**Tethered underwater camera drone**

**Who needs it and why**
- Harbour authorities, water utilities and rescue services inspect quay walls, hulls, intakes and tanks. Today they wait for divers.
- They buy by tender, against a written specification, and repair in their own depots.

**Use**
- Works in fresh water and in the sea. The crew changes it from one to the other with a hand tool, and it floats near neutral in both.
- Points its picture ahead, straight up and straight down, and moves sideways without rolling.
- Holds position in a 1 m/s current with the tether trailing.
- 4K video, with at least 3,500 lm of light in the water.
- One hour of mixed work without a break.

**Limits**
- Depth 100 m, IP68, proof-tested at 1.5 times that pressure.
- Passes a round 400 mm manhole. No longer than 430 mm.
- No more than 4.5 kg in air.
- Any battery under 100 Wh, so that crews can fly with it.

**Rough handling**
- A 400 N upward snatch on the tether.
- A 100 N knock on any outer edge, without cracks.

**Must fit**
- The crews' hand reels: 100 m of 4 mm tether, with a six-pole M10 x 1 plug.
- One spare connector for a later tool, which cannot be confused with the tether's.

**Service**
- A propeller is changed on the quay with a screwdriver, without opening anything watertight.

**Volume and cost**
- 4,000 a year.
- Factory cost of the vehicle at most €600, for tender prices below €2,000.

**Design reasoning**

## What the water asks for

At 100 m the pressure is 10 bar, and the proof test is at 15 bar. Looking up, looking down and moving sideways without roll means control of all six motions.

For the current I take the whole frontal rectangle, 331 x 143 mm, with a drag coefficient of 0.6: 0.5 x 1000 x 1² x 0.047 x 0.6 = 14 N. The tether adds to that.

## Layout choices

| Question | Chosen | Alternative | Why it loses |
|---|---|---|---|
| Aiming | Fixed camera, the whole vehicle turns | Tilting camera, four thrusters | Four thrusters cannot command six motions |
| Thrusters | Six | Eight | Two more motors, drivers and sealed leads, for no further direction |
| Keeping dry | Flooded shell round a metal hull | Watertight plastic shell | A 2.4 mm wall at 184 mm across buckles near 0.12 bar: 2E/(1−ν²) x (t/D)³ |
| Energy | Battery on board | Power from shore | With 0.2 mm² cores, 200 m of copper is 17 ohm; 97 W at 48 V would lose about 35 V |
| Hull ends | Forged, then machined | Milled from solid | The camera housing alone needs a 2.4 kg block, which the cost aim rules out |

## Six thrusters for six motions

The middle pair lies along the body and gives surge and yaw. The front and rear pairs stand steeply and lean 30° in opposite directions. If they leaned the same way, sideways force would bring roll with it in the same sense and a similar ratio at both ends. Leaning opposite ways, the rolls cancel while the side forces add. The middle pair takes out the yaw that remains.

Each thruster should push 18 N standing. Through the 2,357 mm² annulus at the throat, that needs a 2.8 m/s jet and 25 W of ideal power. I estimate 0.13 N m at 4,300 rpm, which is 59 W at the shaft. A flooded 600 KV motor gives 0.13 N m at 8.2 A and 0.15 N m at peak, so it drives the propeller directly, with no gearbox and no shaft seal.

Thrust of up to 20 N lands on a plain bush's flange: 20 N / 48 mm² = 0.4 MPa. A collar on the other bush takes reverse thrust. The propeller is 62.4 mm across and runs 1.6 mm from the bore.

## A dry tube inside a wet body

The hull tube is 95 mm outside and 89 mm inside. Its ends are bored to 91 mm for the seals, which leaves 2 mm of wall: 1 MPa x 95 / (2 x 2) = 24 MPa. A long 3 mm tube buckles near 53 bar.

Each closure has two O-rings of 2 mm cord in a 1.6 mm gap, a 20% squeeze. Water presses the closures on with 6.5 kN, so gas from inside sizes the four M3 screws at each end. The relief valve opens at 0.7 bar, which is about 114 N per screw.

The camera looks through flat glass 4 mm thick over a 16 mm opening: 0.75 x 1 x 16²/4² = 12 MPa.

Three of the four flats in the tube's bore collect heat. The tray's two skirts press pads on the side flats, and a block takes the video processor's heat to the upper one.

## Floating in two waters

Foam floats bring the vehicle to neutral in fresh water. The sea lifts it about 100 g more. A stainless keel weight of about 115 g, on two screws under the belly, takes that up. Discs on three posts set lift, pitch and roll at the factory.

## Knocks and snatches

The middle duct hangs on a bracket. A 100 N knock at its outer side acts 75 mm from the bracket's heel. A flat tongue of the same thickness would see over 150 MPa. With two cheeks it becomes a channel, and 7,500 N mm / 259 mm³ = 29 MPa. Ribs tie the rear ducts' screw posts together, and the belly is 4 mm thick beside the canted ducts' weak places.

A separate loop round a post at the tail is meant to take the tether's pull. The model doesn't clamp the tether to it yet, so the plug would take it. A 400 N snatch levers on the post's front edge and puts about 450 N on each of two M4 screws, or 51 MPa. The post also carries a small wing.

## Materials and processes at 4,000 a year

| Pieces | Material | Process and what it asks |
|---|---|---|
| Shells, nose cap, wing halves, ducts | PC-ABS | Injection moulded; draft, even walls, slides only for the nose lugs and middle brackets |
| Carriers, cones, propellers, window frame | PBT-GF30, which does not swell in water | Injection moulded |
| Hull tube | Aluminium 6063-T6 | Extruded with its screw lobes and flats, bored, anodised |
| Camera housing, rear cap | Aluminium 6061-T6 | Forged with draft, seats machined, anodised |
| Rotor bases, lamp bodies, bezels, reflectors | Aluminium 6061-T6 | Turned; reflectors polished, the rest anodised |
| Floats | Rigid foam | Moulded, sealed with epoxy |
| Keel weight, trim discs | Stainless 316 | Laser-cut; stamped |
| Tray | Aluminium 5052-H32 | Laser-cut and bent |
| Heat bridge | Aluminium 6063-T6 | Sawn from flat bar |
| Pads | Silicone; foam between battery and tray | Die-cut |
| Battery cradle | ABS V0 | Injection moulded |
| Boards | FR4 | Etched and assembled |

Bought: motor kits, bushes, shafts, collars, LEDs, glasses, camera, video module, modem, battery, depth sensor, relief valve, connectors, seals and screws.

## Leads without wet contacts

Ten leads enter the rear cap through potted penetrators: six motors, two lamps, tether and tool. They run unbroken, so the only contacts in the water are those of the two tail sockets. Slots in the belly are open at the side, so a lead is laid in with both ends fixed. The middle thrusters' leads have slack, so the upper shell can be laid aside.

## Building and opening it

1. Build and try the thrusters and lamps.
2. Fit sensor, valve and penetrators to the rear cap, then tray, battery and boards.
3. Slide the tube over them and close it with the camera housing.
4. Set the hull in the lower shell. Add the front and rear thrusters, lamps, sockets and trim discs.
5. Add the upper shell with its wing and middle thrusters, then the nose cap and keel weight.

For a propeller, three screws free the tail cone and two free the propeller. It comes out through the outlet with 0.2 mm to spare a side, its blades turned between the lugs. Changing a whole thruster means opening the hull, the price of unbroken leads.

## Check against the brief

- **100 m, IP68, 15 bar proof:** to be tested. At 15 bar the tube sees 36 MPa of a yield near 170, and the toughened window 18 of about 120. The camera housing is not round, so its bending must be worked out, and the proof test decides. The floats need a foam rated for 15 bar.
- **400 mm manhole:** met; the diagonal of 331 x 143 mm is 361 mm.
- **Length:** met; 383 mm, about 389 mm with the plug, against 430 mm.
- **Mass:** met; 3.9 kg, about 4.0 kg with the keel weight, against 4.5 kg.
- **Two waters, hand tool:** to be tested. I estimate about 15 g to spare in each; the keel weight comes off with a hex key.
- **Any view, sideways without roll:** to be tested. The centre of mass lies only about 0.8 mm under the centre of buoyancy in fresh water. That makes turning easy, but the thrusters must hold the attitude.
- **1 m/s current:** to be tested. The middle pair should still give 18 N at 1.5 m/s. That is 4 N over the vehicle's drag; the tether's share and the thrust left at 9 V must be worked out, and stronger thrusters fitted if it falls short.
- **4K video:** the camera module gives it; the modem's rate over 100 m is to be tested. Flat glass limits the view in water to about 97°, although the lens sees 166° in air.
- **3,500 lm:** to be tested. The two LEDs give 5,000 lm before losses.
- **One hour:** to be tested. It allows a mean of 97 W with no reserve; full light and the video and modem modules take about 40 W of that. The 57 W left is less than one thruster takes at its rating, 79 W; the mean of a mixed hour is still to be worked out.
- **Under 100 Wh:** met; 97 Wh. The 30 A limit lets three thrusters at most run at their rating together. That rating needs 9.6 V, which the pack no longer gives near empty, at 9 V.
- **400 N snatch:** not met yet. The tether must be clamped to its loop, then tested. The single shell screw at the tail takes about 350 N of it; its hold in the plastic must be worked out.
- **100 N knock:** not met yet. From below, I expect sharp corners in the upper shell's slots to pass the 55 MPa yield locally. The slots for the middle brackets therefore have corners of 1.5 mm radius, and those for the cheeks end about 1.9 mm above them, so that the brackets stay clear. The stress left at these corners is still to be worked out. The notch behind the rear bracket comes close to the yield; its corners are still sharp and must be rounded too. Before release a sample must take the knock without cracks.
- **Tether and tool connectors:** met; six poles with key A, three poles with key B.
- **Propeller change:** to be tested. It takes five screws, with hull and shells closed, but moulding tolerances could use up the 0.2 mm a side at the throat. They must be added up, and the propeller made smaller if need be.
- **€600:** not costed; all pieces and bought parts must be priced before release. Moulded skins, an extruded tube, forged ends and a stock motor serve it.

design.py (build123d, millimetres) builds the pieces and their assembly, and ends with product, the parts list, where each made piece names the folder of its shop programs. Its other words: bodies: what moves as one, the first standing still; joins: how the copies of a body hold; joints: a tree, each at 0 in the pose drawn; cables: drawn only; order: each copy with the way it comes from, and how far; show: about six seconds of the product at work; yearly: how many are made in a year; spec: the ratings, loads, sizes and flows of such a product; drives: what moves each axis; balances: it walks, flies, swims or balances. Part 1 of 3:

FILE: design.py
"""Tethered underwater camera drone with six ducted thrusters, rated to 100 m."""
from functools import cache
from math import comb, cos, radians, sin, sqrt, tan

from build123d import *


# ---- Skin. Heights count from the shells' parting; the nose points to -y.
MID = 76  # the parting above the floor
WALL = 2.4
DRAFT = 1
# Guide curves, as Bezier poles: y, half width, height above the parting, depth below it
BODY = [(-192, 0, 0, 0), (-192, 78, 18, 40), (-140, 111, 60, 63), (-60, 100, 63, 90), (30, 82, 46, 95), (120, 83, 36, 70), (183, 92, 15, 27), (183, 0, 0, 0)]
SHOULDERS = [(-175, 0, 0, 0), (-175, 127, 33, 33), (-120, 141, 38, 38), (-60, 141, 53, 53), (0, 135, 47, 47), (37, 124, 6, 6), (37, 0, 0, 0)]
SEAM = [(57, -143.5), (74, -133), (90, -126.5), (135, -120)]  # the nose cap's edge in plan, outward from its kink beside the lamp
SEAM_Y, SEAM_GAP = -154, 0.3
RIDGE = [(26, 122, -0.4), (33, 75, 0.8), (38, 25, 1.1), (41, -35, 1.2), (40, -80, 1.1), (33, -141, -0.25)]  # x, y, height over the skin
RIDGE_R = 6
VENTS = [(5, 91, 3), (5, 100, 2.8), (5, 109, 2.4), (5, 118, 2), (14, 91, 2), (14, 100, 2), (14, 109, 2)]  # x, y, diameter
DRAINS, DRAIN_L, DRAIN_W = [(0, -58), (0, 52), *((s * x, y) for x, y in ((22, -17), (22, 11)) for s in (1, -1))], 18, 4  # in the keel and beside its weight
TAIL_DRAINS = [(22.5, 153), (12, 164.5)]  # holes as wide as those slots, in the two bays of the tail's frame
CAMERA_Z, WINDOW_Y, WINDOW_W, WINDOW_H = -2.5, -183.5, 50, 24
RECESS_SIDE, RECESS_TOP, RECESS_BOTTOM, RECESS_DEPTH = 24, 5, 17, 10  # flare of the window's recess over that depth
GILLS, GILL_PITCH, GILL_Z, GILL_L, GILL_W = 7, 7, -26, 9, 3
LAMP_X, LAMP_Y, LAMP_TOE, LAMP_HOLE = 92.5, -131.5, 10, 28.2
LAMP_BOWL = [(12, -0.6), (21, 2.5), (21.5, 8), (28, 40)]  # Bezier poles: radius, distance before the lamp
PORT_X, PORT_Y, PORT_R, PORT_NECK = 13, 183.5, 9, 8  # the two sockets in the tail

# ---- Screw posts of the shells
SHELL_SCREWS = [(113, -109), (-113, -109), (103, -10), (-103, -10), (64, 104), (-64, 104), (0, 171)]
BOSS_D, BOSS_SPIGOT, SPIGOT_PLAY, PILOT, PILOT_DEPTH = 6.4, 1, 0.3, 2.3, 9.4  # for 2.9 screws
SMALL_PILOT, LUG_PILOT, SMALL_CLEAR = 1.7, 1.85, 2.4  # for 2.2 screws: in PBT, in PC-ABS, clear
WELL_D, WELL_WALL, WELL_FLOOR, SMALL_WELL_D, SMALL_WELL_FLOOR = 6.4, 1.8, 2.2, 5, 1.9
NOSE_LUGS = [(24, -141, -41), (62, -129, -24)]  # x, y of the screw, underside
LUG_W, LUG_T, LUG_END = 8, 4.9, 4.5
STAYS, STAY_T, STAY_PILOT_DEPTH = [(48, -128), (-48, -128)], 3, 26  # the two foremost screws pass through lugs of the nose cap
LIP_T, LIP_PLAY, BROW_W, BROW_L, RIM_LIP_H = 1.5, 0.15, 108, 3, 1.6  # the nose cap laps over the upper shell, and that over the lower one
RIM_LIPS = [(SHOULDERS, -22, 8), (BODY, 64, 124)]  # guide curve, from and to along y
TONGUE_T = 4.5  # for a knock of 100 N on the duct
FRONT_TONGUE = dict(top=-15.9, root=15, root_x=110, screws=[(79, -70), (79, -52)], edge=4.5)  # root: half its width at the duct
REAR_TONGUE = dict(top=-8.9, root=14.5, root_x=64, screws=[(30, 146), (30, 160)], fork=39, edge=6.7)  # forked for the screwdriver
CHEEK_Y, CHEEK_X, CHEEK_TOP = (10.1, 13.5), (29.5, 40, 76), -0.2  # they make a channel of the rear tongue, and the upper shell's rim bears on them
MIDDLE_TONGUE = dict(top=3.6, t=3.4, root=12.9, root_x=86, screws=[(x, y) for x in (59, 72) for y in (38.5, 50.5)])  # a channel, on two rows of screws, for that knock from above or below
MIDDLE_Y, MIDDLE_CHEEK, MIDDLE_CHEEK_T, MIDDLE_HEEL, ROOT_R = 44.5, 14, 3.4, 74, 1  # its cheeks rise to that height at the heel, under the shell's crest
KNEE_T, KNEE_TOE, KNEE_Z = 1.8, (45, 32), 6  # two ribs tie the screws' bosses to the dish and, rising to their toe, to the back
SLOT_R = 1.5  # rounds the upper corners of the slots for those tongues and cheeks, where a knock from below would crack the shell
LINTELS, JAMB_Y = [(59, 9.2), (70, 13.2)], 15  # x, lower edge: from each of the two ribs over a tongue two more cross a cheek, to a rib beyond its slot
TONGUE_END, LEAD_SLOT, LEAD_NOTCHES = 4.5, (1, 11), {1: -5, -1: -17.5}  # the notches' floors, to port and to starboard
REST_Y, REST_T, REST_END = 12.5, 1.8, 98  # ribs under the front tongues
TIE_T, TIE_TOP, TIE_END, TIE_PLAY = 1.8, REAR_TONGUE["top"] - TONGUE_T - 0.1, 175, 0.7  # a frame of ribs ties the rear tongues' four posts together, for that knock from any side
DOUBLER_T, DOUBLERS = 4, [((70, 110), (-83, -39), -10), ((30, 60), (160, 178), -5)]  # x, y, top: the belly is that thick round the front leads' slots and behind the rear tongues' notches
SADDLES, SADDLE_W, SADDLE_T = (-19, -24.5), 32, 1.8  # along the lamp

# ---- Tail wing
WING_Y, WING_Z, WING_CHORD, WING_T, WING_WALL, WING_TIP_WALL = 179, 42, 32, 13, 2.8, 2
WING_PLAN = [(0, 1), (34, 0.93), (58, 0.68), (58, 0)]  # Bezier poles: x, share of the root section
POST_Y, POST_FOOT, POST_W, POST_L, POST_FLOOR = 149, 9, 14, 15, 3.5
POST = [(149, 18.5, -16, 14, 15.6), (163, 31, -16, 10.5, 13), (178, 42, 0, 8.5, 10)]  # y, z, slope, half width, half length
POST_NUT_X, POST_NUT_Y, POST_NUT_H, POST_SEAT, POST_SCREW_L = 5.2, 147, 5, 4, 14  # one screw in each half, through a thick floor of the shell
WING_LAP, WING_LAP_H = 1.4, 2  # the halves overlap by a step, that far under the skin
FLOOD_D, FLOOD_Y, FLOOD_Z = 2.5, 189, 15  # the hollow wing floods and drains, under its trailing edge and behind the post's foot
WING_VENT_D, WING_VENT_AT, WING_VENT_RAKE = 1.2, (3.5, 165.8, 45.7), 32  # its air leaves by two holes over the leading edge

# ---- Thrusters. Each has its z along the flow, and its origin in the duct's outlet.
CANT, MIDDLE_STRUT = 30, 60  # the front and rear thrusters' lean; the slope of the middle ones' lower inboard strut
FRONT_AT, MIDDLE_AT, REAR_AT = (114, -61, 25), (111.5, 64, 29.5), (100, 153, -12)
DUCT_L, DUCT_R, DUCT_BELLY, DUCT_ARC, DUCT_GAP = 40, 37.5, -29, 118, 0.3  # the barrel is widest at DUCT_BELLY
OUTLET_R, THROAT_R, THROAT_Z, BORE_MID, INLET_R = 31.7, 31.4, -6, (32.8, -20), 33.7
SCOOP_R, SCOOP_FLARE, SCOOP_WALL = 32.2, 2, 1.8
STRUTS, STRUT_SCREW_Z, STRUT_TIP, STRUT_TIP_D, STRUT_PILOT, HEAD_TOP, HEAD_D = 3, -35.5, 34.4, 5.6, 6.3, 36.8, 4
STRUT = [(13.8, -43, 11, 3), (24, -37.5, 8, 3), (29, -35.5, 5.8, 4.8)]  # radius, z, chord, thickness
POD_R, POD_END_R, POD_WALL, NOSE_BASE, NOSE_TIP, TAIL_TIP = 15.5, 15.35, 1.6, -53, -73, 25
WEB_TOP, WEB_T, TUBE_D, TUBE_TOP, TUBE_BOTTOM = -33, 2, 10, -14.9, -52.4
NOSE_SCREW_R, NOSE_SEAT = 11, 2.5
TAIL_SCREW_R, TAIL_PAD_D, TAIL_PAD_T, TAIL_LUG_L = 28.3, 5.4, 2.2, 8
CONE_VENT_D, CONE_VENT_R = 1.2, 4  # three holes round the tip let the cone's air out
LEAD_D, LEAD_ANGLE, LEAD_Z, LEAD_TAB = 4, 12, -37.5, 6  # three cores of 0.5 mm2
LEAD_STRUT, TROUGH_W = [(12, -0.9, 9.5), (24, -1.5, 5.6), (34, -2.3, 5.2)], 7.4  # the wide strut that the lead lies in: radius, its other edge, depth
BUSH_D, BUSH_L, BUSH_FLANGE, BUSH_T, BUSH_PRESS, BUSH_SEAT = 5.5, 4, 9.5, 0.75, 0.06, 4.5  # a bush is sold that much over its H7 seat
SHAFT_D, SHAFT_L, KNURL_D, KNURL_L = 4, 50, 4.08, 4.6
STATOR_D, STACK, STACK_Z, OVERHANG, TEETH, POLES = 22, 15, -31, 1.5, 9, 12
RING_OD, RING_ID, RING_BOTTOM, MAGNET_T = 27.5, 25.5, -31.8, 1.4
BASE_TOP, BASE_FLANGE, BASE_T, BASE_HUB, PROP_SCREW_R = -9, 2, 4.6, 9, 8
FLUSH_D, FLUSH_R = 4, 8.5  # air leaves the rotor, and cooling water runs through it
COLLAR_D, COLLAR_L, END_PLAY = 8, 5, 0.2  # DIN 705 A 4
PROP_R, HUB_R, PROP_TOP, PROP_BOTTOM, BLADES, BLADE_Z = 31.2, 15.7, -7, -32.3, 3, -22
BLADE = [(11, 17, 32, 2.8), (18, 20, 21, 2.3), (25, 30, 15.5, 1.7), (32, 20, 12.5, 1.5)]  # Bezier poles: radius, chord, pitch angle, thickness

# ---- Lamps. Each has its z along the beam, and its origin in the floor of the nose cap's pocket.
BEZEL_D, BEZEL_NOSE_D, BEZEL_FRONT, BEZEL_STEP, BEZEL_MOUTH, BEZEL_THROAT = 32, 27, -0.2, -3, 25, 21
NOTCH_W, NOTCH_DEPTH = 2, 1.5
LAMP_GLASS_D, LAMP_GLASS_T, LAMP_GLASS_Z = 26, 3, -7.5
LAMP_THREAD, LAMP_FACE, LAMP_SHOULDER, LAMP_BACK, LAMP_D, LAMP_GROOVE_D, LAMP_GROOVE_W = 29, -7.6, -15, -29, 31, 27, 2
LAMP_BORE, LAMP_FLOOR, LAMP_SEAL_D, LAMP_SEAL_DEPTH, LAMP_PORT = 20, -13.6, 22, 1.1, 6.5  # the O-ring lies round a rim that the water presses the glass on
LED_BOARD_D, LED_BOARD_T, LED_WIRE_HOLE, LED_SIZE, CENTRING_T, REFLECTOR_THROAT, REFLECTOR_GAP = 19.6, 0.8, 4.2, 7, 0.6, 11, 0.3

# ---- Pressure hull
HULL_Z, HULL_FRONT, HULL_REAR, HULL_OD, HULL_ID, HULL_FLATS = -14, -92, 62, 95, 89, 86  # four flats in the bore take up the heat
SEAL_BORE, SEAL_BORE_L, SPIGOT_D, SPIGOT_L, SPIGOT_ID = 91, 14, 90.8, 13, 82  # the extruded bore leaves 1 a side for the seal's
GROOVES, GROOVE_W, GROOVE_D, HULL_RING = (-10.4, -5.2), 2.7, 87.8, (87.5, 2)
LOBE_R, LOBE_D, FLANGE_T, CUP_D = 51.5, 7.5, 5, 89
FOOT_X, FOOT_AT, FOOT_W, FOOT_L, FOOT_DROP = 27, 11, 7, 16, 41
SNOUT_L, SNOUT_W, SNOUT_H, SNOUT_WALL, CUP_WALL = 85.8, 66, 28, 7.5, 4
GLASS_W, GLASS_H, GLASS_T, GLASS_R, GLASS_PLAY, APERTURE = 46, 23, 4, 5, 0.3, (39, 16, 3.5)
CORD, WINDOW_CORD, WINDOW_LAND, WINDOW_GROOVE_W, WINDOW_GROOVE_DEPTH = 1.5, 1.8, 1.05, 2.3, 1.35  # the glass lies on the land inside its O-ring, which is squeezed by a quarter
FRAME_T, FRAME_SEAT, FRAME_SCREWS = 2.4, 1.5, (28.3, 4.5)
CAMERA_SEAT, CAMERA_SCREW_X, CAMERA_BOSS_D, CAMERA_BOSS_H = 63, 24, 6.4, 1.5  # the bosses stand that far over their ribs, and are faced
CAP_L, CAP_D, CAP_FLOOR, FORGE_R = 36, 84, 6, 2.5
PORTS = dict(lamp=(17, 22), tether=(0, 22), front=(25.5, 7.5), middle=(8.5, 7.5), rear=(17, -7.5), tool=(0, -7.5), spare=(8.5, -22))  # x, height over the hull's axis
GLAND_THREAD, GLAND_L, GLAND_FLANGE, GLAND_H, GLAND_GROOVE = 8, 8, 14.5, 8, 1.15
LEAD_PORTS, PORT_CLEAR = ("tether", "tool", "lamp", "front", "middle", "rear"), 8.2  # plain holes for potted penetrators; the two spare ports are tapped M8 x 1
PENETRATOR_L, PORT_NUT, PORT_NUT_H = 12, 11, 3.5  # the nuts lie inside, where a box spanner 15 across reaches each over its lead's tail
# Tapped holes: thread, pitch, depth of the thread, depth of the drill
LOBE_HOLE, FOOT_HOLE, TRAY_HOLE, FRAME_HOLE, CAMERA_HOLE, LAMP_PORT_HOLE = (3, 0.5, 8.5, 10.5), (3, 0.5, 6.6, 7.6), (3, 0.5, 7, 8.5), (2, 0.4, 4.3, 5.1), (2.5, 0.45, 5.4, 6.6), (8, 1, 9.5, 11.5)

# ---- Floats and weights. With its trim discs it floats level with 15 g to spare in fresh water, and with the keel weight as well in the sea.
FLOAT_IN, FLOAT_GAP, FLOAT_FRONT, WATER_WAY = 2, 3, -90, (3, 24)  # water runs along each side of the tube, where the tray's heat arrives
FLOAT_CUTS = [(68.5, (-120, -16), (-22, -3)), (68.5, (-120, 90), (-16.5, -3)), (68.5, (22, 90), (-19, -3)), (68.5, (-120, -40), (-10, 60)), (62, (-120, -40), (-60, -12)),
              (68.5, (19, 90), (-4, 60)), (56, (27.5, 90), (5, 60)), (54, (31, 90), (-3.2, 60)), (44.5, (36, 53), (10, 60))]  # beyond x, along y and z: for leads and ducts
KEEL_WAYS = [(6, (-130, 100), -55), (25, (-48, 42), -66.8)]  # up to x, along y, under z: for the drains and the keel weight's seat
# Those that are bedded in a shell: half of the plan, drawn on the face, and the ways for leads and hull (half width, front and rear end, floor)
BOW_FLOAT = dict(half=1, face=29.5, ways=[(21, -104, -80, 34.2)], plan=[(20, -143), (41, -130), (52, -115), (60, -91)])  # it fills the crown, where air would stay
UPPER_FLOAT = dict(half=1, face=-15, ways=[(80, 55, 127.5, 1.5), (50, 115, 123.5, 11), (21, 120, 132, 7), (80, 138, 144, 1.5), (80, 140, 170, -5.5)],
                   plan=[(26, 120), (26, 71), (47, 71), (47, 62), (75, 62), (75, 98), (59, 98), (59, 130), (53, 139), (40, 162), (20, 162), (20, 130)])
LOWER_FLOAT = dict(half=-1, face=-4, ways=[(80, 55, 87, -12.5), (80, 80, 138, -9.5), (46, 55, 101, -15), (26.5, 90, 111, -44.5), (24, 90, 130, -25), (43, 124, 138, -25)],
                   plan=[(26, 101), (26, 79), (41, 79), (41, 68), (49, 68), (49, 62), (68, 62), (75, 70), (75, 97), (58, 97), (58, 118), (50, 127), (39, 127), (39, 138), (19.5, 138), (19.5, 158)])
# The keel weight lies under the centre of buoyancy. It takes up the 100 g that sea water lifts more, and its two screws come out from below for fresh water.
KEEL_Y, KEEL_L, KEEL_W, KEEL_T, KEEL_PITCH, KEEL_PLAY, KEEL_HOLE, KEEL_SINK_D = -3, 82, 32, 6, 50, 0.3, 3.4, 7.1
INSERT_D, INSERT_L, INSERT_HOLE_L, INSERT_BOSS_H = 4, 4, 5.3, 7
SPRUE_HOLE = 5.5  # the sprue is drilled out, and the hole lets the air out of the seat
# Lift, pitch and roll are set in the maker's tank by the number of discs on three posts; a stack takes the screw that is 5 to 8.5 longer than it is high.
TRIM_D, TRIM_T, TRIM_HOLE = 16, 2, 3.2
BOW_TRIM, STERN_TRIM = dict(x=47.5, y=-142, seat=-28, discs=6, screw=19), dict(x=0, y=129, seat=-24.5, discs=2, screw=9.5)

# ---- Tray, battery and boards, with heights from the hull's axis
TRAY_T, TRAY_W, TRAY_END_W, TRAY_NOSE_W, TRAY_FRONT, TRAY_STEP, TRAY_REAR, TRAY_END = 3, 84, 78, 48, -96, -74, 48, 72
TRAY_ARM, TRAY_TAB, TRAY_SCREW, TRAY_R, CLINCH_D = (22, 33), 17, (28.5, -11), 2, 4.2
SKIRT, SKIRT_DROP = (-60, 34), 12.5  # the tray's two flanges, that hand its heat to the tube's flats
CELL_D, CELL_L, PACK_FRONT, PACK_L, PACK_TOP = 18.6, 65, -94, 134, -2  # 18650 cells in their sleeves
CRADLE_WALL, CRADLE_SCREWS, CRADLE_X, CRADLE_RIBS = 1.6, (-69, 40), 32.5, (-56, 28)
BOARD_T, BOARD_R, BOARD_Z, DECK = 1.6, 2, 6, 10
BATTERY_PAD, PAD_R = (43, 120, 3), 2  # soft foam, squeezed by a third
# Gap filler of 3 W/m K and Shore 00-25. The pads on the tube have a slippery film on that face, so that it slides over them.
THERMAL_PAD, WALL_PAD, BRIDGE_PAD, DRIVER_Y = (70, 24, 3.5), (8, 92, 1.5), (20, 20, 2), 16
BRIDGE, VIDEO_CHIP_H, VIDEO_CHIP_Y = (20, 20, 8), 2.7, -65  # a block from the video processor to the tube's upper flat
DRIVE_W, DRIVE_L, DRIVE_Y, DRIVE_POSTS = 80, 84, 6, [(26, -2.5), (-26, -2.5), (9, -31.5), (-31, -31.5), (13, 42), (-13, 42)]  # four of them squeeze the pad between them
MOTOR_PITCH, LAMP_PLUG, BATTERY_PLUG, BATTERY_PITCH, BATTERY_LEAD_D, LINK_X = 13, (35, -15), (25, -25.5), 7.2, 3.5, -11
MOTOR_ROWS, OUTER_PLUG_X = (32.3, 43), 24  # the motors' plugs stand upright, ahead of the cap's spigot; the outer two in a second row, further in, where the tube is higher
VH_PITCH, VH_W, VH_BODY, VH_BASE, VH_POST, VH_LOCK, VH_MATED, CORE_D = 3.96, 11.8, (-4.8, 2), 3.2, (1.14, 10.9), (3.7, 9.4), 16.5, 1.7  # JST VH; y counts from the posts toward the lock
VH_LEG, VH_HOLE = 3.7, 1.7
LINK = ["LINK", "LINK", "LINK", "SDA", "SCL", "DRVOFF", "DIM", "HOT1", "HOT2", "GND", "GND", "GND"]  # the ribbon's cores, from starboard to port
CONTROL_W, CONTROL_L, CONTROL_Y, STACK_Y, STACK_HOLES, MODULE_L = 46, 48, -72, -75, (38, 34), 42
BOOM_W, BOOM_L = 9, 46  # the control board's arm, that carries the compass into the bow, away from cells and leads
TOOL_PLUG_X, DEPTH_PLUG_X, DECK_PLUG_X = 4, 14, 7
MODEM_PLUGS, VIDEO_PLUGS = dict(charge=-7.5, control=1.5, ethernet=10.5), dict(control=-10.5, ethernet=10.5)  # x, along their front edges
DESICCANT_AT = (-30, -50)

# ---- Tether, and the loop round the wing's post that takes its pull
TETHER_D, SIGNAL_D = 4, 3
SLEEVES = [((36.5, 158, 43), (1, 0, 0.25), 14), ((23.6, 157.8, 39), (1, 0, 0.42), 10)]  # the black one and the pale one: middle, way, length
TETHER = [(-13, 196, 16), (-13, 196, 17), (-8, 194.5, 26.5), (4, 190, 30), (25, 184, 30), (50, 178.5, 34), (73, 178, 39), (90, 181, 29), (99, 191, 5), (109, 201, -24), (116, 210, -56), (125, 224, -72), (145, 245, -74)]
LOOP = [(29, 158, 43.2), (18, 157.5, 38.8), (7, 149, 37), (-5, 148.5, 36.5), (-13, 158, 33.5), (-12, 171, 30), (0, 179, 27.5), (12, 171, 30), (19.5, 158.5, 35.2), (30, 158, 39.5), (44, 158, 42.6),
        (52, 157.5, 40.5), (59, 157, 39.5), (62.5, 157, 43), (59, 157, 47), (51, 157.5, 47.6), (43, 158, 46.7)]

SIDES = (1, -1)
ORIGIN = Pos(0, 0, MID)
UP = (Align.CENTER, Align.CENTER, Align.MIN)
SLOPE = tan(radians(DRAFT))
FLIP = Rot(180, 0, 0)
THIRDS = [360 / STRUTS * k for k in range(STRUTS)]
CELL_ROWS = (PACK_TOP - CELL_D / 2, PACK_TOP - CELL_D / 2 - CELL_D * cos(radians(30)))
WINDOW_POCKETS = [(GLASS_W + 2 * GLASS_PLAY, GLASS_H + 2 * GLASS_PLAY, GLASS_R + GLASS_PLAY, GLASS_T), (*APERTURE, SNOUT_WALL)]
EYE = CAMERA_Z - HULL_Z  # the camera over the hull's axis


# ======== Places
def canted(at, s, lean):
    """A thruster whose outlet leans outboard by that angle; its x points inboard."""
    a = radians(lean)
    return Plane((s * at[0], *at[1:]), x_dir=(-s * cos(a), 0, sin(a)), z_dir=(s * sin(a), 0, cos(a))).location


def front(s):
    return canted(FRONT_AT, s, -CANT)


def rear(s):
    return canted(REAR_AT, s, CANT)


def middle(s):
    """Its x points along the lower inboard strut."""
    return Plane((s * MIDDLE_AT[0], *MIDDLE_AT[1:]), x_dir=(-s * cos(radians(MIDDLE_STRUT)), 0, -sin(radians(MIDDLE_STRUT))), z_dir=(0, 1, 0)).location


def lamp(s):
    """Its x points inboard."""
    a = radians(LAMP_TOE)
    return Plane((s * LAMP_X, LAMP_Y, 0), x_dir=(-s * cos(a), -sin(a), 0), z_dir=(s * sin(a), -cos(a), 0)).location


def port(s):
    return Plane((s * PORT_X, PORT_Y, 0), x_dir=(0, 0, 1), z_dir=(0, 1, 0)).location


HULL = Pos(0, 0, HULL_Z)
BOW = Plane((0, HULL_FRONT, HULL_Z), x_dir=(1, 0, 0), z_dir=(0, -1, 0)).location
STERN = Plane((0, HULL_REAR, HULL_Z), x_dir=(-1, 0, 0), z_dir=(0, 1, 0)).location
WINDOW = BOW * Pos(0, EYE, SNOUT_L)
THRUSTERS = [kind(s) for kind in (front, middle, rear) for s in SIDES]
RIGHT_HANDED, LEFT_HANDED = (0, 3, 5), (1, 2, 4)
LAMPS = [lamp(s) for s in SIDES]
LOBES = [(LOBE_R * cos(radians(a)), LOBE_R * sin(radians(a))) for a in (45, 135, 225, 315)]
FEET = [(s * FOOT_X, y) for y in (HULL_FRONT - FOOT_AT, HULL_REAR + FOOT_AT) for s in SIDES]
PORT_SPOTS = {name: [(-s * x, y) for s in (SIDES if x else (1,))] for name, (x, y) in PORTS.items()}
LEAD_SPOTS = [spot for name in LEAD_PORTS for spot in PORT_SPOTS[name]]
GLANDS = [at * Pos(LAMP_PORT, 0, LAMP_BACK) * FLIP for at in LAMPS]
PENETRATORS = [STERN * Pos(x, y, CAP_L) for x, y in LEAD_SPOTS]
SENSOR_PORT, VALVE_PORT = (STERN * Pos(x, y, CAP_L) for x, y in PORT_SPOTS["spare"])
MOTOR_PLUGS = [(s * x, y, angle) for x, y, angle in ((OUTER_PLUG_X, MOTOR_ROWS[1], 0), (MOTOR_PITCH / 2, MOTOR_ROWS[0], 180), (1.5 * MOTOR_PITCH, MOTOR_ROWS[0], 180)) for s in SIDES]  # by thruster; the locks face away from each other
KEEL_SEAT = KEEL_T - MID
KEEL_SCREWS = [KEEL_Y + s * KEEL_PITCH / 2 for s in SIDES]
BOW_POSTS, STERN_POST = [(s * BOW_TRIM["x"], BOW_TRIM["y"], BOW_TRIM["seat"]) for s in SIDES], (STERN_TRIM["x"], STERN_TRIM["y"], STERN_TRIM["seat"])
TRIM_STACKS = [*((at, BOW_TRIM) for at in BOW_POSTS), (STERN_POST, STERN_TRIM)]
DECKS = [BOARD_Z + k * (BOARD_T + DECK) for k in range(3)]  # control board, modem, video module
STACK_POSTS = [(i * STACK_HOLES[0] / 2, STACK_Y + j * STACK_HOLES[1] / 2) for i in SIDES for j in SIDES]
CRADLE_POSTS = [(s * CRADLE_X, y) for s in SIDES for y in CRADLE_SCREWS]
FRAME_SPOTS = [(i * FRAME_SCREWS[0], j * FRAME_SCREWS[1]) for i in SIDES for j in SIDES]


# ======== Features that many pieces use
def bezier(poles, t):
    n = len(poles) - 1
    return [sum(comb(n, i) * t**i * (1 - t) ** (n - i) * p[k] for i, p in enumerate(poles)) for k in range(len(poles[0]))]


def turned(*corners):
    """A solid of revolution about z from (radius, z) corners."""
    with BuildPart() as part:
        with BuildSketch(Plane.XZ):
            with BuildLine():
                Polyline(*corners, close=True)
            make_face()
        revolve(axis=Axis.Z)
    return part.part


def peg(d, z0, z1, x=0, y=0, draft=0):
    """An upright round feature, d across at z0, that widens toward z1 by the draft."""
    plane, h = Plane((x, y, z0), z_dir=(0, 0, z1 - z0)), abs(z1 - z0)
    return Solid.make_cone(d / 2, d / 2 + h * tan(radians(draft)), h, plane) if draft else Solid.make_cylinder(d / 2, h, plane)


def pilot(d, mouth, end, x=0, y=0):
    """A cored hole for a tapping screw, d across at its middle."""
    return peg(d - abs(end - mouth) * tan(radians(0.6)), end, mouth, x, y, 0.6)


def block(xs, ys, zs):
    return Solid.make_box(*(abs(b - a) for a, b in (xs, ys, zs)), Plane((min(xs), min(ys), min(zs))))


def rib(xs, ys, z0, z1, draft=0.6):
    """An upright wall of that plan at z0, that thickens toward z1 by the draft."""
    g = abs(z1 - z0) * tan(radians(draft))
    plans = [[(min(xs) - e, min(ys) - e, z), (max(xs) + e, min(ys) - e, z), (max(xs) + e, max(ys) + e, z), (min(xs) - e, max(ys) + e, z)] for e, z in ((0, z0), (g, z1))]
    return Solid.make_loft([Wire.make_polygon(p) for p in plans], ruled=True)


def oval(plane, a, b, halves=False):
    return Wire([Edge.make_ellipse(a, b, plane, *ends) for ends in (((0, 180), (180, 360)) if halves else ((360, 360),))])


# ======== Skin
def skin_height(x, y):
    _, w, top, _ = min((bezier(BODY, k / 2000) for k in range(2001)), key=lambda row: abs(row[0] - y))
    return top * sqrt(1 - (x / w) ** 2)


def inset_poles(poles, inset):
    return [(y + inset * ((i < 2) - (i > len(poles) - 3)), *(v and v - inset for v in sizes)) for i, (y, *sizes) in enumerate(poles)]


@cache
def teardrop(poles, inset, half):
    """A loft of elliptic sections along the guide curves, inset below the skin; half is 1 above the parting, -1 below it, 0 for both."""
    poles = inset_poles(poles, inset)
    sections = []
    for k in range(25):
        y, w, top, bottom = bezier(poles, 0.012 + 0.976 * (0.6 * k / 24 + 0.4 * sin(radians(90 * k / 24)) ** 2))
        plane = Plane((0, y, 0), x_dir=(1, 0, 0), z_dir=(0, -1, 0))
        chord = Edge.make_line((-w, y, 0), (w, y, 0))
        sections.append(Wire([Edge.make_ellipse(w, top, plane, 0, 180) if half >= 0 else chord, Edge.make_ellipse(w, bottom, plane, 180, 360) if half <= 0 else chord]))
    return Solid.make_loft(sections)


def form(inset, half):
    return teardrop(tuple(BODY), inset, half) + teardrop(tuple(SHOULDERS), inset, half)


def barrel_curve(gap, low, high):
    """Bezier poles of the ducts' outside, a parabola."""
    a, b = low - DUCT_BELLY, high - DUCT_BELLY
    return [(DUCT_R + gap - fall / (2 * DUCT_ARC), z) for fall, z in ((a * a, low), (a * b, (low + high) / 2), (b * b, high))]


def barrel(gap, low, high):
    """The room that a duct takes."""
    rings = [bezier(barrel_curve(gap, low, high), k / 4) for k in range(5)]
    return Solid.make_loft([Wire.make_circle(r, Plane((0, 0, z), x_dir=(-1, 0, 0))) for r, z in rings])


def middle_dish(inset):
    """It runs out in a shallow cone before the duct's inlet."""
    inlet = -DUCT_L - DUCT_GAP - inset
    r = barrel_curve(DUCT_GAP + inset, inlet, 20)[0][0]
    return barrel(DUCT_GAP + inset, inlet, 20) + Solid.make_cone(r, r - 25, 7, Plane((0, 0, inlet), x_dir=(-1, 0, 0), z_dir=(0, 0, -1)))


def front_openings():
    return [front(s) * barrel(DUCT_GAP, -60, DUCT_GAP) for s in SIDES]


def port_drums(inset, half):
    drums = [Rot(-90, 0, 0) * peg(2 * (PORT_R - inset), PORT_Y - inset, PORT_Y - 24, s * PORT_X, draft=DRAFT) for s in SIDES]
    return [drum & block((-40, 40), (140, 200), (0, half * 20)) for drum in drums]


def over_sole(z):
    """All above the wing's sole, which has draft toward both sides."""
    with BuildPart() as part:
        with BuildSketch(Plane.XZ):
            Polygon((0, z), (70, z + 70 * tan(radians(0.6))), (70, 70), (-70, 70), (-70, z + 70 * tan(radians(0.6))), align=None)
        extrude(amount=-220)
    return part.part


def post_pocket(inset):
    pocket = Solid.make_loft([oval(Plane((0, POST_Y, z), x_dir=(0, 1, 0)), POST_L + inset + g, POST_W + inset + g) for z, g in ((POST_FOOT - (POST_SEAT if inset else 0.1), 0.1), (40, 0.6))], ruled=True)
    return pocket if inset else pocket & over_sole(POST_FOOT)


def upper_skin(inset, scoop_floor=-1):
    """The back, with the scoops over the front ducts, the dishes for the middle ducts and the wing's pocket."""
    scoop_r = SCOOP_R + SCOOP_WALL * inset / WALL
    with BuildPart() as part:
        add(form(inset, 1))
        add(port_drums(inset, 1))
        if not inset:
            add([ridge(s) for s in SIDES])
        add([front(s) * Rot(0, 0, 180) * peg(2 * scoop_r, scoop_floor, 60, draft=SCOOP_FLARE) for s in SIDES], mode=Mode.SUBTRACT)
        add([middle(s) * middle_dish(inset) for s in SIDES], mode=Mode.SUBTRACT)
        add(post_pocket(inset), mode=Mode.SUBTRACT)
    return part.part


def lower_skin(inset):
    """The belly, with the dishes for the rear ducts."""
    with BuildPart() as part:
        add(form(inset, -1))
        add(port_drums(inset, -1))
        add([rear(s) * barrel(DUCT_GAP + inset, -75, 14) for s in SIDES], mode=Mode.SUBTRACT)
    return part.part


def nose_skin(inset):
    """The nose, with the window's recess and the lamps' pockets."""
    with BuildPart() as part:
        add(form(inset, 0))
        add([window_recess(inset), *(lamp(s) * lamp_bowl(inset) for s in SIDES)], mode=Mode.SUBTRACT)
    return part.part


def ridge(s):
    path = Edge.make_spline([(s * x, y, skin_height(x, y) + h - RIDGE_R) for x, y, h in RIDGE])
    return Solid.make_loft([Wire.make_circle(RIDGE_R, Plane(path @ (k / 10), x_dir=(0, 0, -1), z_dir=(0, 1, 0))) for k in range(11)])


def before_seam(gap):
    """All that lies ahead of the nose cap's seam."""
    with BuildPart() as part:
        with BuildSketch():
            with BuildLine():
                right, left = (Spline([(s * x, y - gap) for x, y in SEAM]) for s in SIDES)
                ThreePointArc(left @ 0, (0, SEAM_Y - gap), right @ 0)
                Polyline(right @ 1, (200, (right @ 1).Y), (200, -260), (-200, -260), (-200, (left @ 1).Y), left @ 1)
            make_face()
        extrude(amount=120, both=True)
    return part.part


def window_recess(inset):
    with BuildPart() as part:
        with BuildSketch(Plane.XZ.offset(-WINDOW_Y - inset)):
            with Locations((0, CAMERA_Z)):
                RectangleRounded(WINDOW_W + 0.6 + inset / 2, WINDOW_H + 0.6 + inset, 2 + inset / 2)
        with BuildSketch(Plane.XZ.offset(-WINDOW_Y - inset + RECESS_DEPTH)):
            with Locations((0, CAMERA_Z + (RECESS_TOP - RECESS_BOTTOM) / 2)):
                RectangleRounded(WINDOW_W + 2 * RECESS_SIDE + inset / 2, WINDOW_H + RECESS_TOP + RECESS_BOTTOM + inset, 12)
        loft(ruled=True)
    return part.part


def lamp_bowl(inset):
    with BuildPart() as part:
        with BuildSketch(Plane.YZ):
            with BuildLine():
                curve = Bezier([(r + inset * out, z - inset * back) for (r, z), out, back in zip(LAMP_BOWL, (0.2, 0.9, 1, 1), (1, 0.9, 0.3, 0))])
                Polyline(curve @ 1, (0, (curve @ 1).Y), (0, (curve @ 0).Y), curve @ 0)
            make_face()
        revolve(axis=Axis.Z)
    return part.part


# ======== Shells
def wells():
    """Screw wells in the belly: x, y, the face that they carry, bore, floor, and the screw's hole."""
    return ([(x, y, -BOSS_SPIGOT, WELL_D, WELL_FLOOR, 3.2) for x, y in SHELL_SCREWS] + [(x, y, -STAY_T / 2, WELL_D, WELL_FLOOR, 3.2) for x, y in STAYS]
            + [(x, y, HULL_Z - FOOT_DROP, WELL_D, WELL_FLOOR, 3.4) for x, y in FEET] + [(s * x, y, z, SMALL_WELL_D, SMALL_WELL_FLOOR, SMALL_CLEAR) for x, y, z in NOSE_LUGS for s in SIDES])


def well_bores(grow=0):
    return [peg(d + 2 * grow, top - floor + grow, -80, x, y, 0.6) for x, y, top, d, floor, _ in wells()]


def saddles(half):
    """Ribs that clasp the lamps in their grooves."""
    ribs = []
    for s in SIDES:
        for z in SADDLES:
            seat = lamp(s) * Pos(0, 0, z)
            wall = Pos(seat.position) * Rot(0, 0, s * LAMP_TOE) * rib((-SADDLE_W / 2, SADDLE_W / 2), (0.2 - SADDLE_T / 2, SADDLE_T / 2 - 0.2), 0, half * 40, 0.6)
            ribs.append(wall - seat * peg(LAMP_GROOVE_D + 0.1, -3, 3) - seat * peg(LAMP_D + 1, 0.9, 3) - seat * peg(LAMP_D + 1, -0.9, -3))
    return ribs


def socket_notches(half):
    return [rib((s * PORT_X - PORT_NECK / 2 - 0.1, s * PORT_X + PORT_NECK / 2 + 0.1), (PORT_Y - 4, PORT_Y + 3), half * (PORT_NECK / 2 + 0.1), -half, 0.6) for s in SIDES]


def upper_notches():
    """Ways through the rim for the sockets and for the middle ducts' tongues and leads, and through the dishes for the tongues' cheeks."""
    w, xs = MIDDLE_TONGUE["root"] + 0.3, [(s * (LINTELS[1][0] + 2), s * 92) for s in SIDES]
    cheeks = [rib(x, (MIDDLE_Y + j * w, MIDDLE_Y + j * (w - MIDDLE_CHEEK_T - 0.35)), MIDDLE_CHEEK + 0.4 + SLOT_R, -1) for x in xs for j in SIDES]
    tongues = [rib((s * 78, s * 92), (MIDDLE_AT[1] + LEAD_Z - LEAD_D / 2 - 0.5, MIDDLE_Y + w - 1), MIDDLE_TONGUE["top"] + ROOT_R + 0.5, -1) for s in SIDES]
    return socket_notches(1) + [slot.fillet(SLOT_R, [e for e in slot.edges().group_by(Axis.Z)[-1] if abs((e @ 0).X - (e @ 1).X) > 1]) for slot in cheeks + tongues]


def lower_notches():
    """Ways through the rim for the sockets, the middle thrusters' leads and the rear ducts' tongues."""
    y, d, w = MIDDLE_AT[1] + LEAD_Z, LEAD_D / 2 + 0.5, REAR_TONGUE["root"] + 0.2
    return (socket_notches(-1) + [rib((s * 78, s * 95), (y - d, y + d + 1), floor, 1) for s, floor in LEAD_NOTCHES.items()]
            + [rib((s * 24, s * 80), (REAR_AT[1] - w, REAR_AT[1] + w), REAR_TONGUE["top"] - TONGUE_T - 0.05, 1) for s in SIDES])


def lead_slots():
    """Ways through the belly for the canted thrusters' leads. They are open to the ducts' cut-outs, so that a lead is laid in with both its ends fast."""
    return [rib((s * x0, s * x1), (at[1] - s * LEAD_SLOT[0], at[1] - s * LEAD_SLOT[1]), top, -45) for at, x0, x1, top in ((FRONT_AT, 84, 104, -18), (REAR_AT, 38, 60, -13)) for s in SIDES]


def tongue_face(x, up):
    """The height of a middle duct's tongue above (1) or below (-1); it has draft from the shells' rim inward."""
    return MIDDLE_TONGUE["top"] - MIDDLE_TONGUE["t"] / 2 + up * (MIDDLE_TONGUE["t"] / 2 - (MIDDLE_TONGUE["root_x"] - x) * tan(radians(0.6)))


def knees():
    """The ribs over the middle ducts' tongues."""
    inner, (toe, high) = MIDDLE_TONGUE["screws"][0][0], KNEE_TOE
    with BuildPart() as side:
        with BuildSketch(Plane.XZ):
            Polygon((inner - 3, KNEE_Z), (90, KNEE_Z), (90, 50), (toe, 50), (toe, high), align=None)
        extrude(amount=-70)
    ribs = [rib((toe - 1, 91), (y - KNEE_T / 2, y + KNEE_T / 2), KNEE_Z - 1, 51) & side.part for _, y in MIDDLE_TONGUE["screws"][:2]]
    for (_, y), jamb in zip(MIDDLE_TONGUE["screws"], (MIDDLE_Y - JAMB_Y, MIDDLE_Y + JAMB_Y)):
        ribs += [rib((x - KNEE_T / 2, x + KNEE_T / 2), (y, jamb), z, 51) for x, z in LINTELS]
        ribs.append(rib((inner - KNEE_T, 91), (jamb - KNEE_T / 2, jamb + KNEE_T / 2), KNEE_Z, 51))
    return ribs + [knee.mirror(Plane.YZ) for knee in ribs]


def keel_seat(grow=0):
    """The pocket in the belly for the keel weight."""
    with BuildPart() as seat:
        with BuildSketch(Plane.XY.offset(KEEL_SEAT + grow)):
            with Locations((0, KEEL_Y)):
                SlotOverall(KEEL_L + 2 * (KEEL_PLAY + grow), KEEL_W + 2 * (KEEL_PLAY + grow), rotation=90)
        extrude(amount=KEEL_T + grow + 2, dir=(0, 0, -1), taper=-3)
    return seat.part


def insert_holes(grow=0):
    return [peg(INSERT_D + 2 * grow, KEEL_SEAT + INSERT_HOLE_L + grow, KEEL_SEAT - 1, 0, y) for y in KEEL_SCREWS]


def tongue_rests():
    """Ribs from the screw posts outward, that carry each front duct's tongue close to the barrel."""
    x, seat = FRONT_TONGUE["screws"][0][0], FRONT_TONGUE["top"] - TONGUE_T
    return [rib((s * x, s * REST_END), (y - REST_T / 2, y + REST_T / 2), seat, -45) for s in SIDES for y in (FRONT_AT[1] - REST_Y, FRONT_AT[1] + REST_Y)]


def cross_ties(play=0, draft=0.6):
    """Two ribs across the tail, from the posts of one rear duct to those of the other."""
    return [rib((-x, x), (y - TIE_T / 2 - play, y + TIE_T / 2 + play), TIE_TOP + play, -45, draft) for x, y in REAR_TONGUE["screws"]]


def tail_frame():
    """Those ribs, and one through each pair of posts into the tail."""
    x, y = REAR_TONGUE["screws"][0]
    return cross_ties() + [rib((s * x - TIE_T / 2, s * x + TIE_T / 2), (y, TIE_END), TIE_TOP, -45) for s in SIDES]


def doublers():
    """Patches of thicker wall beside the canted ducts."""
    patches = [rib(xs, ys, top, -50).cut(*(teardrop(tuple(poles), DOUBLER_T, -1) for poles in (BODY, SHOULDERS))) for xs, ys, top in DOUBLERS]
    return patches + [patch.mirror(Plane.YZ) for patch in patches]


def rim_lips(*levels):
    """Strips along the inside of the rim. Each level is a height, and how far the strip's two faces lie inside the wall."""
    strips = []
    for poles, *ends in RIM_LIPS:
        plan = [row for row in (bezier(inset_poles(poles, WALL), k / 200) for k in range(201)) if ends[0] < row[0] < ends[1]]
        for s in SIDES:
            rim = Edge.make_spline([(s * w, y, 0) for y, w, *_ in plan[::4]])
            wires = []
            for z, *insides in levels:
                outer, inner = (Edge.make_spline([rim @ (k / 6) + Vector(0, 0, s * n).cross(rim % (k / 6)) + (0, 0, z) for k in range(7)]) for n in insides)
                wires.append(Wire([outer, Edge.make_line(outer @ 1, inner @ 1), inner, Edge.make_line(inner @ 0, outer @ 0)]))
            strips.append(Solid.make_loft(wires, ruled=True))
    return strips


def brow(behind, ahead):
    """The room about the middle of the nose cap's seam."""
    return (before_seam(-behind) - before_seam(ahead)) & rib((-BROW_W / 2, BROW_W / 2), (-170, -130), 60, 10)


def make_upper_shell():
    room = upper_skin(WALL).cut(
        *(peg(BOSS_D, 0, 50, x, y, 0.6) for x, y in SHELL_SCREWS), *(peg(BOSS_D, STAY_T / 2, 50, x, y, 0.6) for x, y in STAYS),
        *(peg(BOSS_D - 0.4, tongue_face(x, 1), 50, s * x, y, 0.6) for x, y in MIDDLE_TONGUE["screws"] for s in SIDES), *knees(), *saddles(1),
        brow(BROW_L, BROW_L + 1) - teardrop(tuple(BODY), WALL + LIP_PLAY + LIP_T, 1))
    nose = before_seam(0) - (brow(1, BROW_L) & teardrop(tuple(BODY), WALL + LIP_PLAY, 1))
    with BuildPart() as shell:
        add(upper_skin(0))
        add(room, mode=Mode.SUBTRACT)
        add([*front_openings(), nose, *upper_notches()], mode=Mode.SUBTRACT)
        add([peg(BOSS_D, -BOSS_SPIGOT, 0, x, y) for x, y in SHELL_SCREWS])
        add([pilot(PILOT, -BOSS_SPIGOT, PILOT_DEPTH - BOSS_SPIGOT, x, y) for x, y in SHELL_SCREWS], mode=Mode.SUBTRACT)
        add([peg(PILOT + 0.1, STAY_T / 2, STAY_T / 2 + STAY_PILOT_DEPTH, x, y, -0.6) for x, y in STAYS], mode=Mode.SUBTRACT)
        add([pilot(PILOT, 1, MIDDLE_TONGUE["top"] + PILOT_DEPTH + 1.4, s * x, y) for x, y in MIDDLE_TONGUE["screws"] for s in SIDES], mode=Mode.SUBTRACT)
        add([peg(d, 20, 50, s * x, y) for x, y, d in VENTS for s in SIDES], mode=Mode.SUBTRACT)
        add([peg(4.5, 0, 20, s * POST_NUT_X, POST_NUT_Y, 0.6) for s in SIDES], mode=Mode.SUBTRACT)
    return shell.part


def lower_moulding():
    posts = [(s * x, y, tongue["top"] - TONGUE_T) for tongue in (FRONT_TONGUE, REAR_TONGUE) for x, y in tongue["screws"] for s in SIDES] + [*BOW_POSTS, STERN_POST]
    room = lower_skin(WALL).cut(
        keel_seat(WALL), *(peg(2 * INSERT_D, KEEL_SEAT + INSERT_BOSS_H, KEEL_SEAT, 0, y, DRAFT) for y in KEEL_SCREWS),
        *(peg(d + 2 * WELL_WALL, 0 if top == -BOSS_SPIGOT else top, -80, x, y, 0.6) for x, y, top, d, *_ in wells()),
        *(peg(BOSS_D, z, -80, x, y, 0.6) for x, y, z in posts), *tongue_rests(), *tail_frame(), *doublers(), *saddles(-1), *rim_lips((0, -4, LIP_PLAY + LIP_T), (-30, -4, LIP_PLAY + LIP_T + 0.4)))
    with BuildPart() as shell:
        add(lower_skin(0))
        add(room, mode=Mode.SUBTRACT)
        add(rim_lips((0, LIP_PLAY, LIP_PLAY + LIP_T), (RIM_LIP_H, LIP_PLAY + 0.5, LIP_PLAY + LIP_T - 0.05)))
        add([*front_openings(), before_seam(0), *lower_notches(), *lead_slots()], mode=Mode.SUBTRACT)
        add([*well_bores(), keel_seat(), *insert_holes()], mode=Mode.SUBTRACT)
        add([peg(hole, top + 2, top - 4, x, y) for x, y, top, *_, hole in wells()], mode=Mode.SUBTRACT)
        add([peg(BOSS_D + 2 * SPIGOT_PLAY, -BOSS_SPIGOT, 1, x, y, 25) for x, y in SHELL_SCREWS], mode=Mode.SUBTRACT)
        add([pilot(PILOT, z, z - PILOT_DEPTH, x, y) for x, y, z in posts], mode=Mode.SUBTRACT)
        with BuildSketch(Plane.XY.offset(-20)):
            with Locations(*DRAINS):
                SlotOverall(DRAIN_L, DRAIN_W, rotation=90)
        extrude(amount=-60, mode=Mode.SUBTRACT)
        add([peg(DRAIN_W, TIE_TOP, -45, s * x, y, 0.6) for x, y in TAIL_DRAINS for s in SIDES], mode=Mode.SUBTRACT)
    return shell.part


def make_lower_shell():
    with BuildPart() as shell:
        add(lower_moulding())
        add(peg(SPRUE_HOLE, KEEL_SEAT - 1, KEEL_SEAT + WALL + 1, 0, KEEL_Y), mode=Mode.SUBTRACT)
    return shell.part


def nose_lug_holes():
    return [peg(LUG_PILOT, z + LUG_T, -90, s * x, y) for x, y, z in NOSE_LUGS for s in SIDES] + [peg(3.2, STAY_T / 2 + 0.2, -90, x, y) for x, y in STAYS]

def make_nose_cap():
    lugs = [Rot(90, 0, 0) * rib((s * x - LUG_W / 2, s * x + LUG_W / 2), (z + 0.06, z + LUG_T - 0.2), -y - LUG_END, 175, 0.7) for x, y, z in NOSE_LUGS for s in SIDES]
    for x, y in STAYS:  # a wedge on each tip leads it in between the shells' posts
        stay = (x - LUG_W / 2, x + LUG_W / 2), (0.1 - STAY_T / 2, STAY_T / 2 - 0.1), -y - LUG_END
        lugs.append(Rot(90, 0, 0) * (rib(*stay, 185, 0.55) + rib(*stay, -y - LUG_END - 2, -22)))
    ahead = before_seam(SEAM_GAP)
    with BuildPart() as cap:
        add(nose_skin(0) & ahead)
        add(nose_skin(WALL).cut(*lugs), mode=Mode.SUBTRACT)
        add([lug - ahead for lug in lugs])
        add(nose_lug_holes(), mode=Mode.SUBTRACT)
        with BuildSketch(Plane.XZ):
            with Locations((0, CAMERA_Z)):
                RectangleRounded(WINDOW_W, WINDOW_H, 1.7)
            with Locations(*((s * LAMP_X, 0) for s in SIDES)):
                Circle(LAMP_HOLE / 2)
            with Locations((0, GILL_Z)):
                with GridLocations(GILL_PITCH, 0, GILLS, 1):
                    SlotOverall(GILL_L, GILL_W, rotation=90)
        extrude(amount=200, mode=Mode.SUBTRACT)
    return cap.part


# ======== Tail wing, in two halves that are bonded together
def wing_form(inset):
    """The port half of the wing and its post."""
    span, tip = WING_PLAN[-1][0], inset * WING_TIP_WALL / WING_WALL
    stations = [(*bezier(WING_PLAN, (0.97 - 0.085 * tip) * k / 12), inset + (tip - inset) * k / 12) for k in range(13)]
    blade = Solid.make_loft([oval(Plane((x * (span - tip) / span, WING_Y, WING_Z), x_dir=(0, 1, 0), z_dir=(1, 0, 0)), WING_CHORD / 2 * f - wall, WING_T / 2 * f - wall) for x, f, wall in stations])
    sections = [oval(Plane((0, y, z), x_dir=(0, cos(radians(a)), sin(radians(a))), z_dir=(0, -sin(radians(a)), cos(radians(a)))), l - 1.4 * inset, w - inset) for y, z, a, w, l in POST]
    foot = oval(Plane((0, POST_Y, POST_FOOT - 0.1), x_dir=(0, 1, 0)), POST_L - 1.4 * inset, POST_W - inset)
    post = Solid.make_loft([foot, sections[0]], ruled=True) + Solid.make_loft(sections)
    return blade + (post & block((0, 30), (100, 200), (0, 60)) & over_sole(POST_FOOT + POST_FLOOR * inset / WING_WALL))


def flood_holes():
    return [peg(FLOOD_D, WING_Z, WING_Z - WING_T / 2, 0, FLOOD_Y), Rot(-90, 0, 0) * peg(FLOOD_D, POST_Y + POST_L / 2, POST_Y + POST_L + 3, 0, -FLOOD_Z)]


def wing_joint(inset, height):
    """All of the joint's plane that lies that far under the skin, drawn out along x."""
    return Solid.extrude(wing_form(inset).faces().filter_by(Plane.YZ).sort_by(Axis.X)[0], (height, 0, 0))


def wing_step(play, height):
    """It ends above the floor, which the screws hold."""
    return wing_joint(WING_LAP + play, height) & block((-5, 5), (100, 200), (POST_FOOT + POST_FLOOR + 1 + play, 60))


def wing_tongue():
    """It stops at the flood holes."""
    r, xs = FLOOD_D / 2 + 0.2, (-WING_LAP_H - 1, 0)
    gaps = [block(xs, (FLOOD_Y - r, FLOOD_Y + r), (WING_Z - WING_T / 2, WING_Z)), block(xs, (POST_Y + POST_L / 2, POST_Y + POST_L + 3), (FLOOD_Z - r, FLOOD_Z + r))]
    return wing_step(0.1, -WING_LAP_H).cut(wing_joint(WING_WALL, -WING_LAP_H), *gaps)


def wing_half(male):
    """The moulding; the port half has the step's tongue."""
    across, floor = Rot(0, 90, 0), POST_FOOT + POST_FLOOR
    pocket = across * rib((0.3 - floor, -floor - POST_NUT_H - 0.4), (POST_NUT_Y - 3.65, POST_NUT_Y + 3.65), -1, 20, -0.7)
    trap = across * rib((1 - floor, -floor - POST_NUT_H - 1.8), (POST_NUT_Y - 5.1, POST_NUT_Y + 5.1), -1, 20, 0.7) - pocket
    stop = across * rib((1 - floor, -floor - POST_NUT_H - 1.3), (POST_NUT_Y - 0.6, POST_NUT_Y + 0.6), POST_NUT_X + 4.1, 20, 0.7)
    room, step = wing_form(WING_WALL).cut(trap, stop), wing_tongue() if male else wing_step(0, WING_LAP_H + 0.1)
    with BuildPart() as half:
        add(wing_form(0))
        add(room, mode=Mode.SUBTRACT)
        add(step, mode=Mode.ADD if male else Mode.SUBTRACT)
        add(flood_holes(), mode=Mode.SUBTRACT)
    return half.part


def wing_moulding(s):
    return wing_half(True) if s > 0 else wing_half(False).mirror(Plane.YZ)


def wing_vent(s):
    """Its z points out of the hole."""
    return Pos(s * WING_VENT_AT[0], *WING_VENT_AT[1:]) * Rot(WING_VENT_RAKE, 0, 0)


def wing(s):
    with BuildPart() as half:
        add(wing_moulding(s))
        add(Pos(s * POST_NUT_X, POST_NUT_Y, POST_FOOT) * FLIP * drilled(4.5, POST_SCREW_L - POST_SEAT + 0.5), mode=Mode.SUBTRACT)
        add(wing_vent(s) * Pos(0, 0, 1) * drilled(WING_VENT_D, WING_WALL + 2.5), mode=Mode.SUBTRACT)
    return half.part


def make_port_wing():
    return wing(1)


def make_starboard_wing():
    return wing(-1)


# ======== Thrusters
RADIAL = [Rot(0, 0, a) * Pos(0, 0, STRUT_SCREW_Z) * Rot(0, 90, 0) for a in THIRDS]  # z points out along each strut
TAIL_PADS = [Rot(0, 0, a + 60) * Pos(TAIL_SCREW_R, 0, THROAT_Z) for a in THIRDS]
NOSE_SCREWS = [(0, s * NOSE_SCREW_R) for s in SIDES]
TUBE_ENDS = [Pos(0, 0, TUBE_TOP), Pos(0, 0, TUBE_BOTTOM) * FLIP]


def radial_hole():
    """Countersunk at 90 degrees."""
    seat = HEAD_TOP - (HEAD_D - SMALL_CLEAR) / 2
    return turned((0, STRUT_TIP), (SMALL_CLEAR / 2, STRUT_TIP), (SMALL_CLEAR / 2, seat), (SMALL_CLEAR / 2 + DUCT_R - seat, DUCT_R), (0, DUCT_R))


def duct_ring():
    """The barrel, with its pockets for the struts, its lugs for the tail cone and the slot for the lead beside the first strut."""
    with BuildPart() as ring:
        with BuildSketch(Plane.XZ) as profile:
            with BuildLine():
                outside = Bezier(barrel_curve(0, -DUCT_L, 0))
                Polyline(outside @ 1, (OUTLET_R, 0), (THROAT_R, THROAT_Z))
                bore = Spline((THROAT_R, THROAT_Z), BORE_MID, (INLET_R, -DUCT_L))
                Line(bore @ 1, outside @ 0)
            make_face()
            fillet(profile.vertices().group_by(Axis.Y)[-1], 1)
            fillet(profile.vertices().group_by(Axis.Y)[0], 1.4)
        revolve(axis=Axis.Z)
        add([pad * peg(4.6, 0, -TAIL_LUG_L, draft=-DRAFT) for pad in TAIL_PADS])
        add([pad * rib((1, 5), (-1.4, 1.4), 0, -TAIL_LUG_L, -DRAFT) for pad in TAIL_PADS])
        add([pad * pilot(LUG_PILOT, -TAIL_LUG_L, 0) for pad in TAIL_PADS], mode=Mode.SUBTRACT)
        slots = [(a, STRUT_TIP_D + 0.2, STRUT_SCREW_Z, STRUT_TIP) for a in THIRDS] + [(LEAD_ANGLE, LEAD_D + 0.4, LEAD_Z, DUCT_R + 2)]
        for angle, width, z, radius in slots:
            way = Vector(cos(radians(angle)), sin(radians(angle)))
            with BuildSketch(Plane(way * radius + (0, 0, z - 5), x_dir=(0, 0, 1), z_dir=-way)):
                with BuildLine():
                    top = CenterArc((5, 0), width / 2, -89, 178)
                    Polyline(top @ 1, (-5, width / 2 + 10 * SLOPE), (-5, -width / 2 - 10 * SLOPE), top @ 0)
                make_face()
            extrude(amount=radius - THROAT_R, mode=Mode.SUBTRACT)
    return ring.part


def tongue_holes(tongue, place, s=1, reach=20):
    return [place.inverse() * peg(3.2, tongue["top"] + 1, tongue["top"] - reach, s * x, y) for x, y in tongue["screws"]]


def tongue_plate(tongue, place, s=1):
    """The level plate that a duct is screwed on by, in the duct's own frame."""
    (x, y0), (_, y1) = tongue["screws"]
    y, w, root, edge = (y0 + y1) / 2, tongue["root"], tongue["root_x"], tongue["edge"]
    with BuildPart() as plate:
        with BuildSketch(Plane.XY.offset(tongue["top"])) as plan:
            with BuildLine():
                Polyline((s * root, y - w), (s * (x - TONGUE_END), y0 - edge), (s * (x - TONGUE_END), y1 + edge), (s * root, y + w), close=True)
            make_face()
            fillet([v for v in plan.vertices() if abs(v.X) < x], 4)
            if "fork" in tongue:
                with BuildLine():
                    end = CenterArc((tongue["fork"] - 2.3, y), 2.3, -88, 176)
                    Polyline(end @ 1, (x - 10, y + 2.9), (x - 10, y - 2.9), end @ 0)
                make_face(mode=Mode.SUBTRACT)
        extrude(amount=TONGUE_T, dir=(0, 0, -1))
        if tongue is REAR_TONGUE:
            toe, heel, end = CHEEK_X
            with BuildSketch(Plane.XZ.offset(-y), mode=Mode.PRIVATE) as side:
                Polygon((toe, tongue["top"]), (end, tongue["top"]), (end, CHEEK_TOP), (heel, CHEEK_TOP), align=None)
            outline = extrude(side.sketch, w, both=True, mode=Mode.PRIVATE)
            add([rib((toe, end), [y + j * v for v in CHEEK_Y], tongue["top"], CHEEK_TOP, -DRAFT) & outline for j in SIDES])
        add(place * barrel(-1.5, -80, 20), mode=Mode.SUBTRACT)
    return place.inverse() * plate.part


def middle_root(s):
    """A middle duct's tongue with its two cheeks; all its faces have draft toward the hull."""
    toe, end, root = MIDDLE_TONGUE["screws"][0][0] - TONGUE_END, MIDDLE_AT[0], MIDDLE_TONGUE["root_x"]
    with BuildPart() as channel:
        for x in (toe, end):
            lean, low, high = (root - x) * tan(radians(0.6)), tongue_face(x, -1), tongue_face(x, 1)
            out, inside, top = MIDDLE_TONGUE["root"] - 0.1 - lean, MIDDLE_TONGUE["root"] - 0.1 - MIDDLE_CHEEK_T + lean, MIDDLE_CHEEK - lean
            with BuildSketch(Plane.YZ.offset(x).shift_origin((x, MIDDLE_Y, 0))):
                Polygon((-out, low), (out, low), (out, top), (inside, top), (inside, high), (-inside, high), (-inside, top), (-out, top), align=None)
        loft(ruled=True)
        with BuildSketch(Plane.XZ):
            Polygon((toe, MIDDLE_TONGUE["top"] + 3), (MIDDLE_HEEL, MIDDLE_CHEEK), (toe, MIDDLE_CHEEK), align=None)
        extrude(amount=-70, mode=Mode.SUBTRACT)
        add(middle(1) * barrel(-1.5, -80, 20), mode=Mode.SUBTRACT)
    return middle(s).inverse() * (channel.part if s > 0 else channel.part.mirror(Plane.YZ))


def rounded_root(s):
    """The barrel with that root, and a radius where the tongue runs into it, above and below."""
    ring, place = duct_ring(), middle(s)
    root = middle_root(s)
    whole = ring + root
    seams = [e for e in new_edges(ring, root, combined=whole) if abs((place * Pos(e @ 0)).position.Y - (place * Pos(e @ 1)).position.Y) > 2 * MIDDLE_CHEEK_T]
    return whole.fillet(ROOT_R, seams)


def duct_moulding(tongue, place, s=1):
    if tongue is MIDDLE_TONGUE:
        return rounded_root(s)
    moulding = duct_ring() + tongue_plate(tongue, place, s)
    if tongue is REAR_TONGUE:  # the barrel's draft runs the other way under this one
        w = tongue["root"] - 0.2
        moulding += (peg(2 * DUCT_R - 0.1, DUCT_BELLY, DUCT_BELLY + 8.5, draft=0.7) - peg(2 * DUCT_R - 4, -DUCT_L, 0)) & block((0, DUCT_R + 1), (-w, w), (-DUCT_L, 0))
    return moulding


def duct(tongue, place, s=1):
    with BuildPart() as part:
        add(duct_moulding(tongue, place, s))
        add([arm * radial_hole() for arm in RADIAL], mode=Mode.SUBTRACT)
        add(tongue_holes(tongue, place, s, TONGUE_T + 1), mode=Mode.SUBTRACT)
    return part.part


def make_front_duct():
    return duct(FRONT_TONGUE, front(1))


def make_rear_duct():
    return duct(REAR_TONGUE, rear(1))


def make_port_duct():
    return duct(MIDDLE_TONGUE, middle(1))


def make_starboard_duct():
    return duct(MIDDLE_TONGUE, middle(-1), -1)
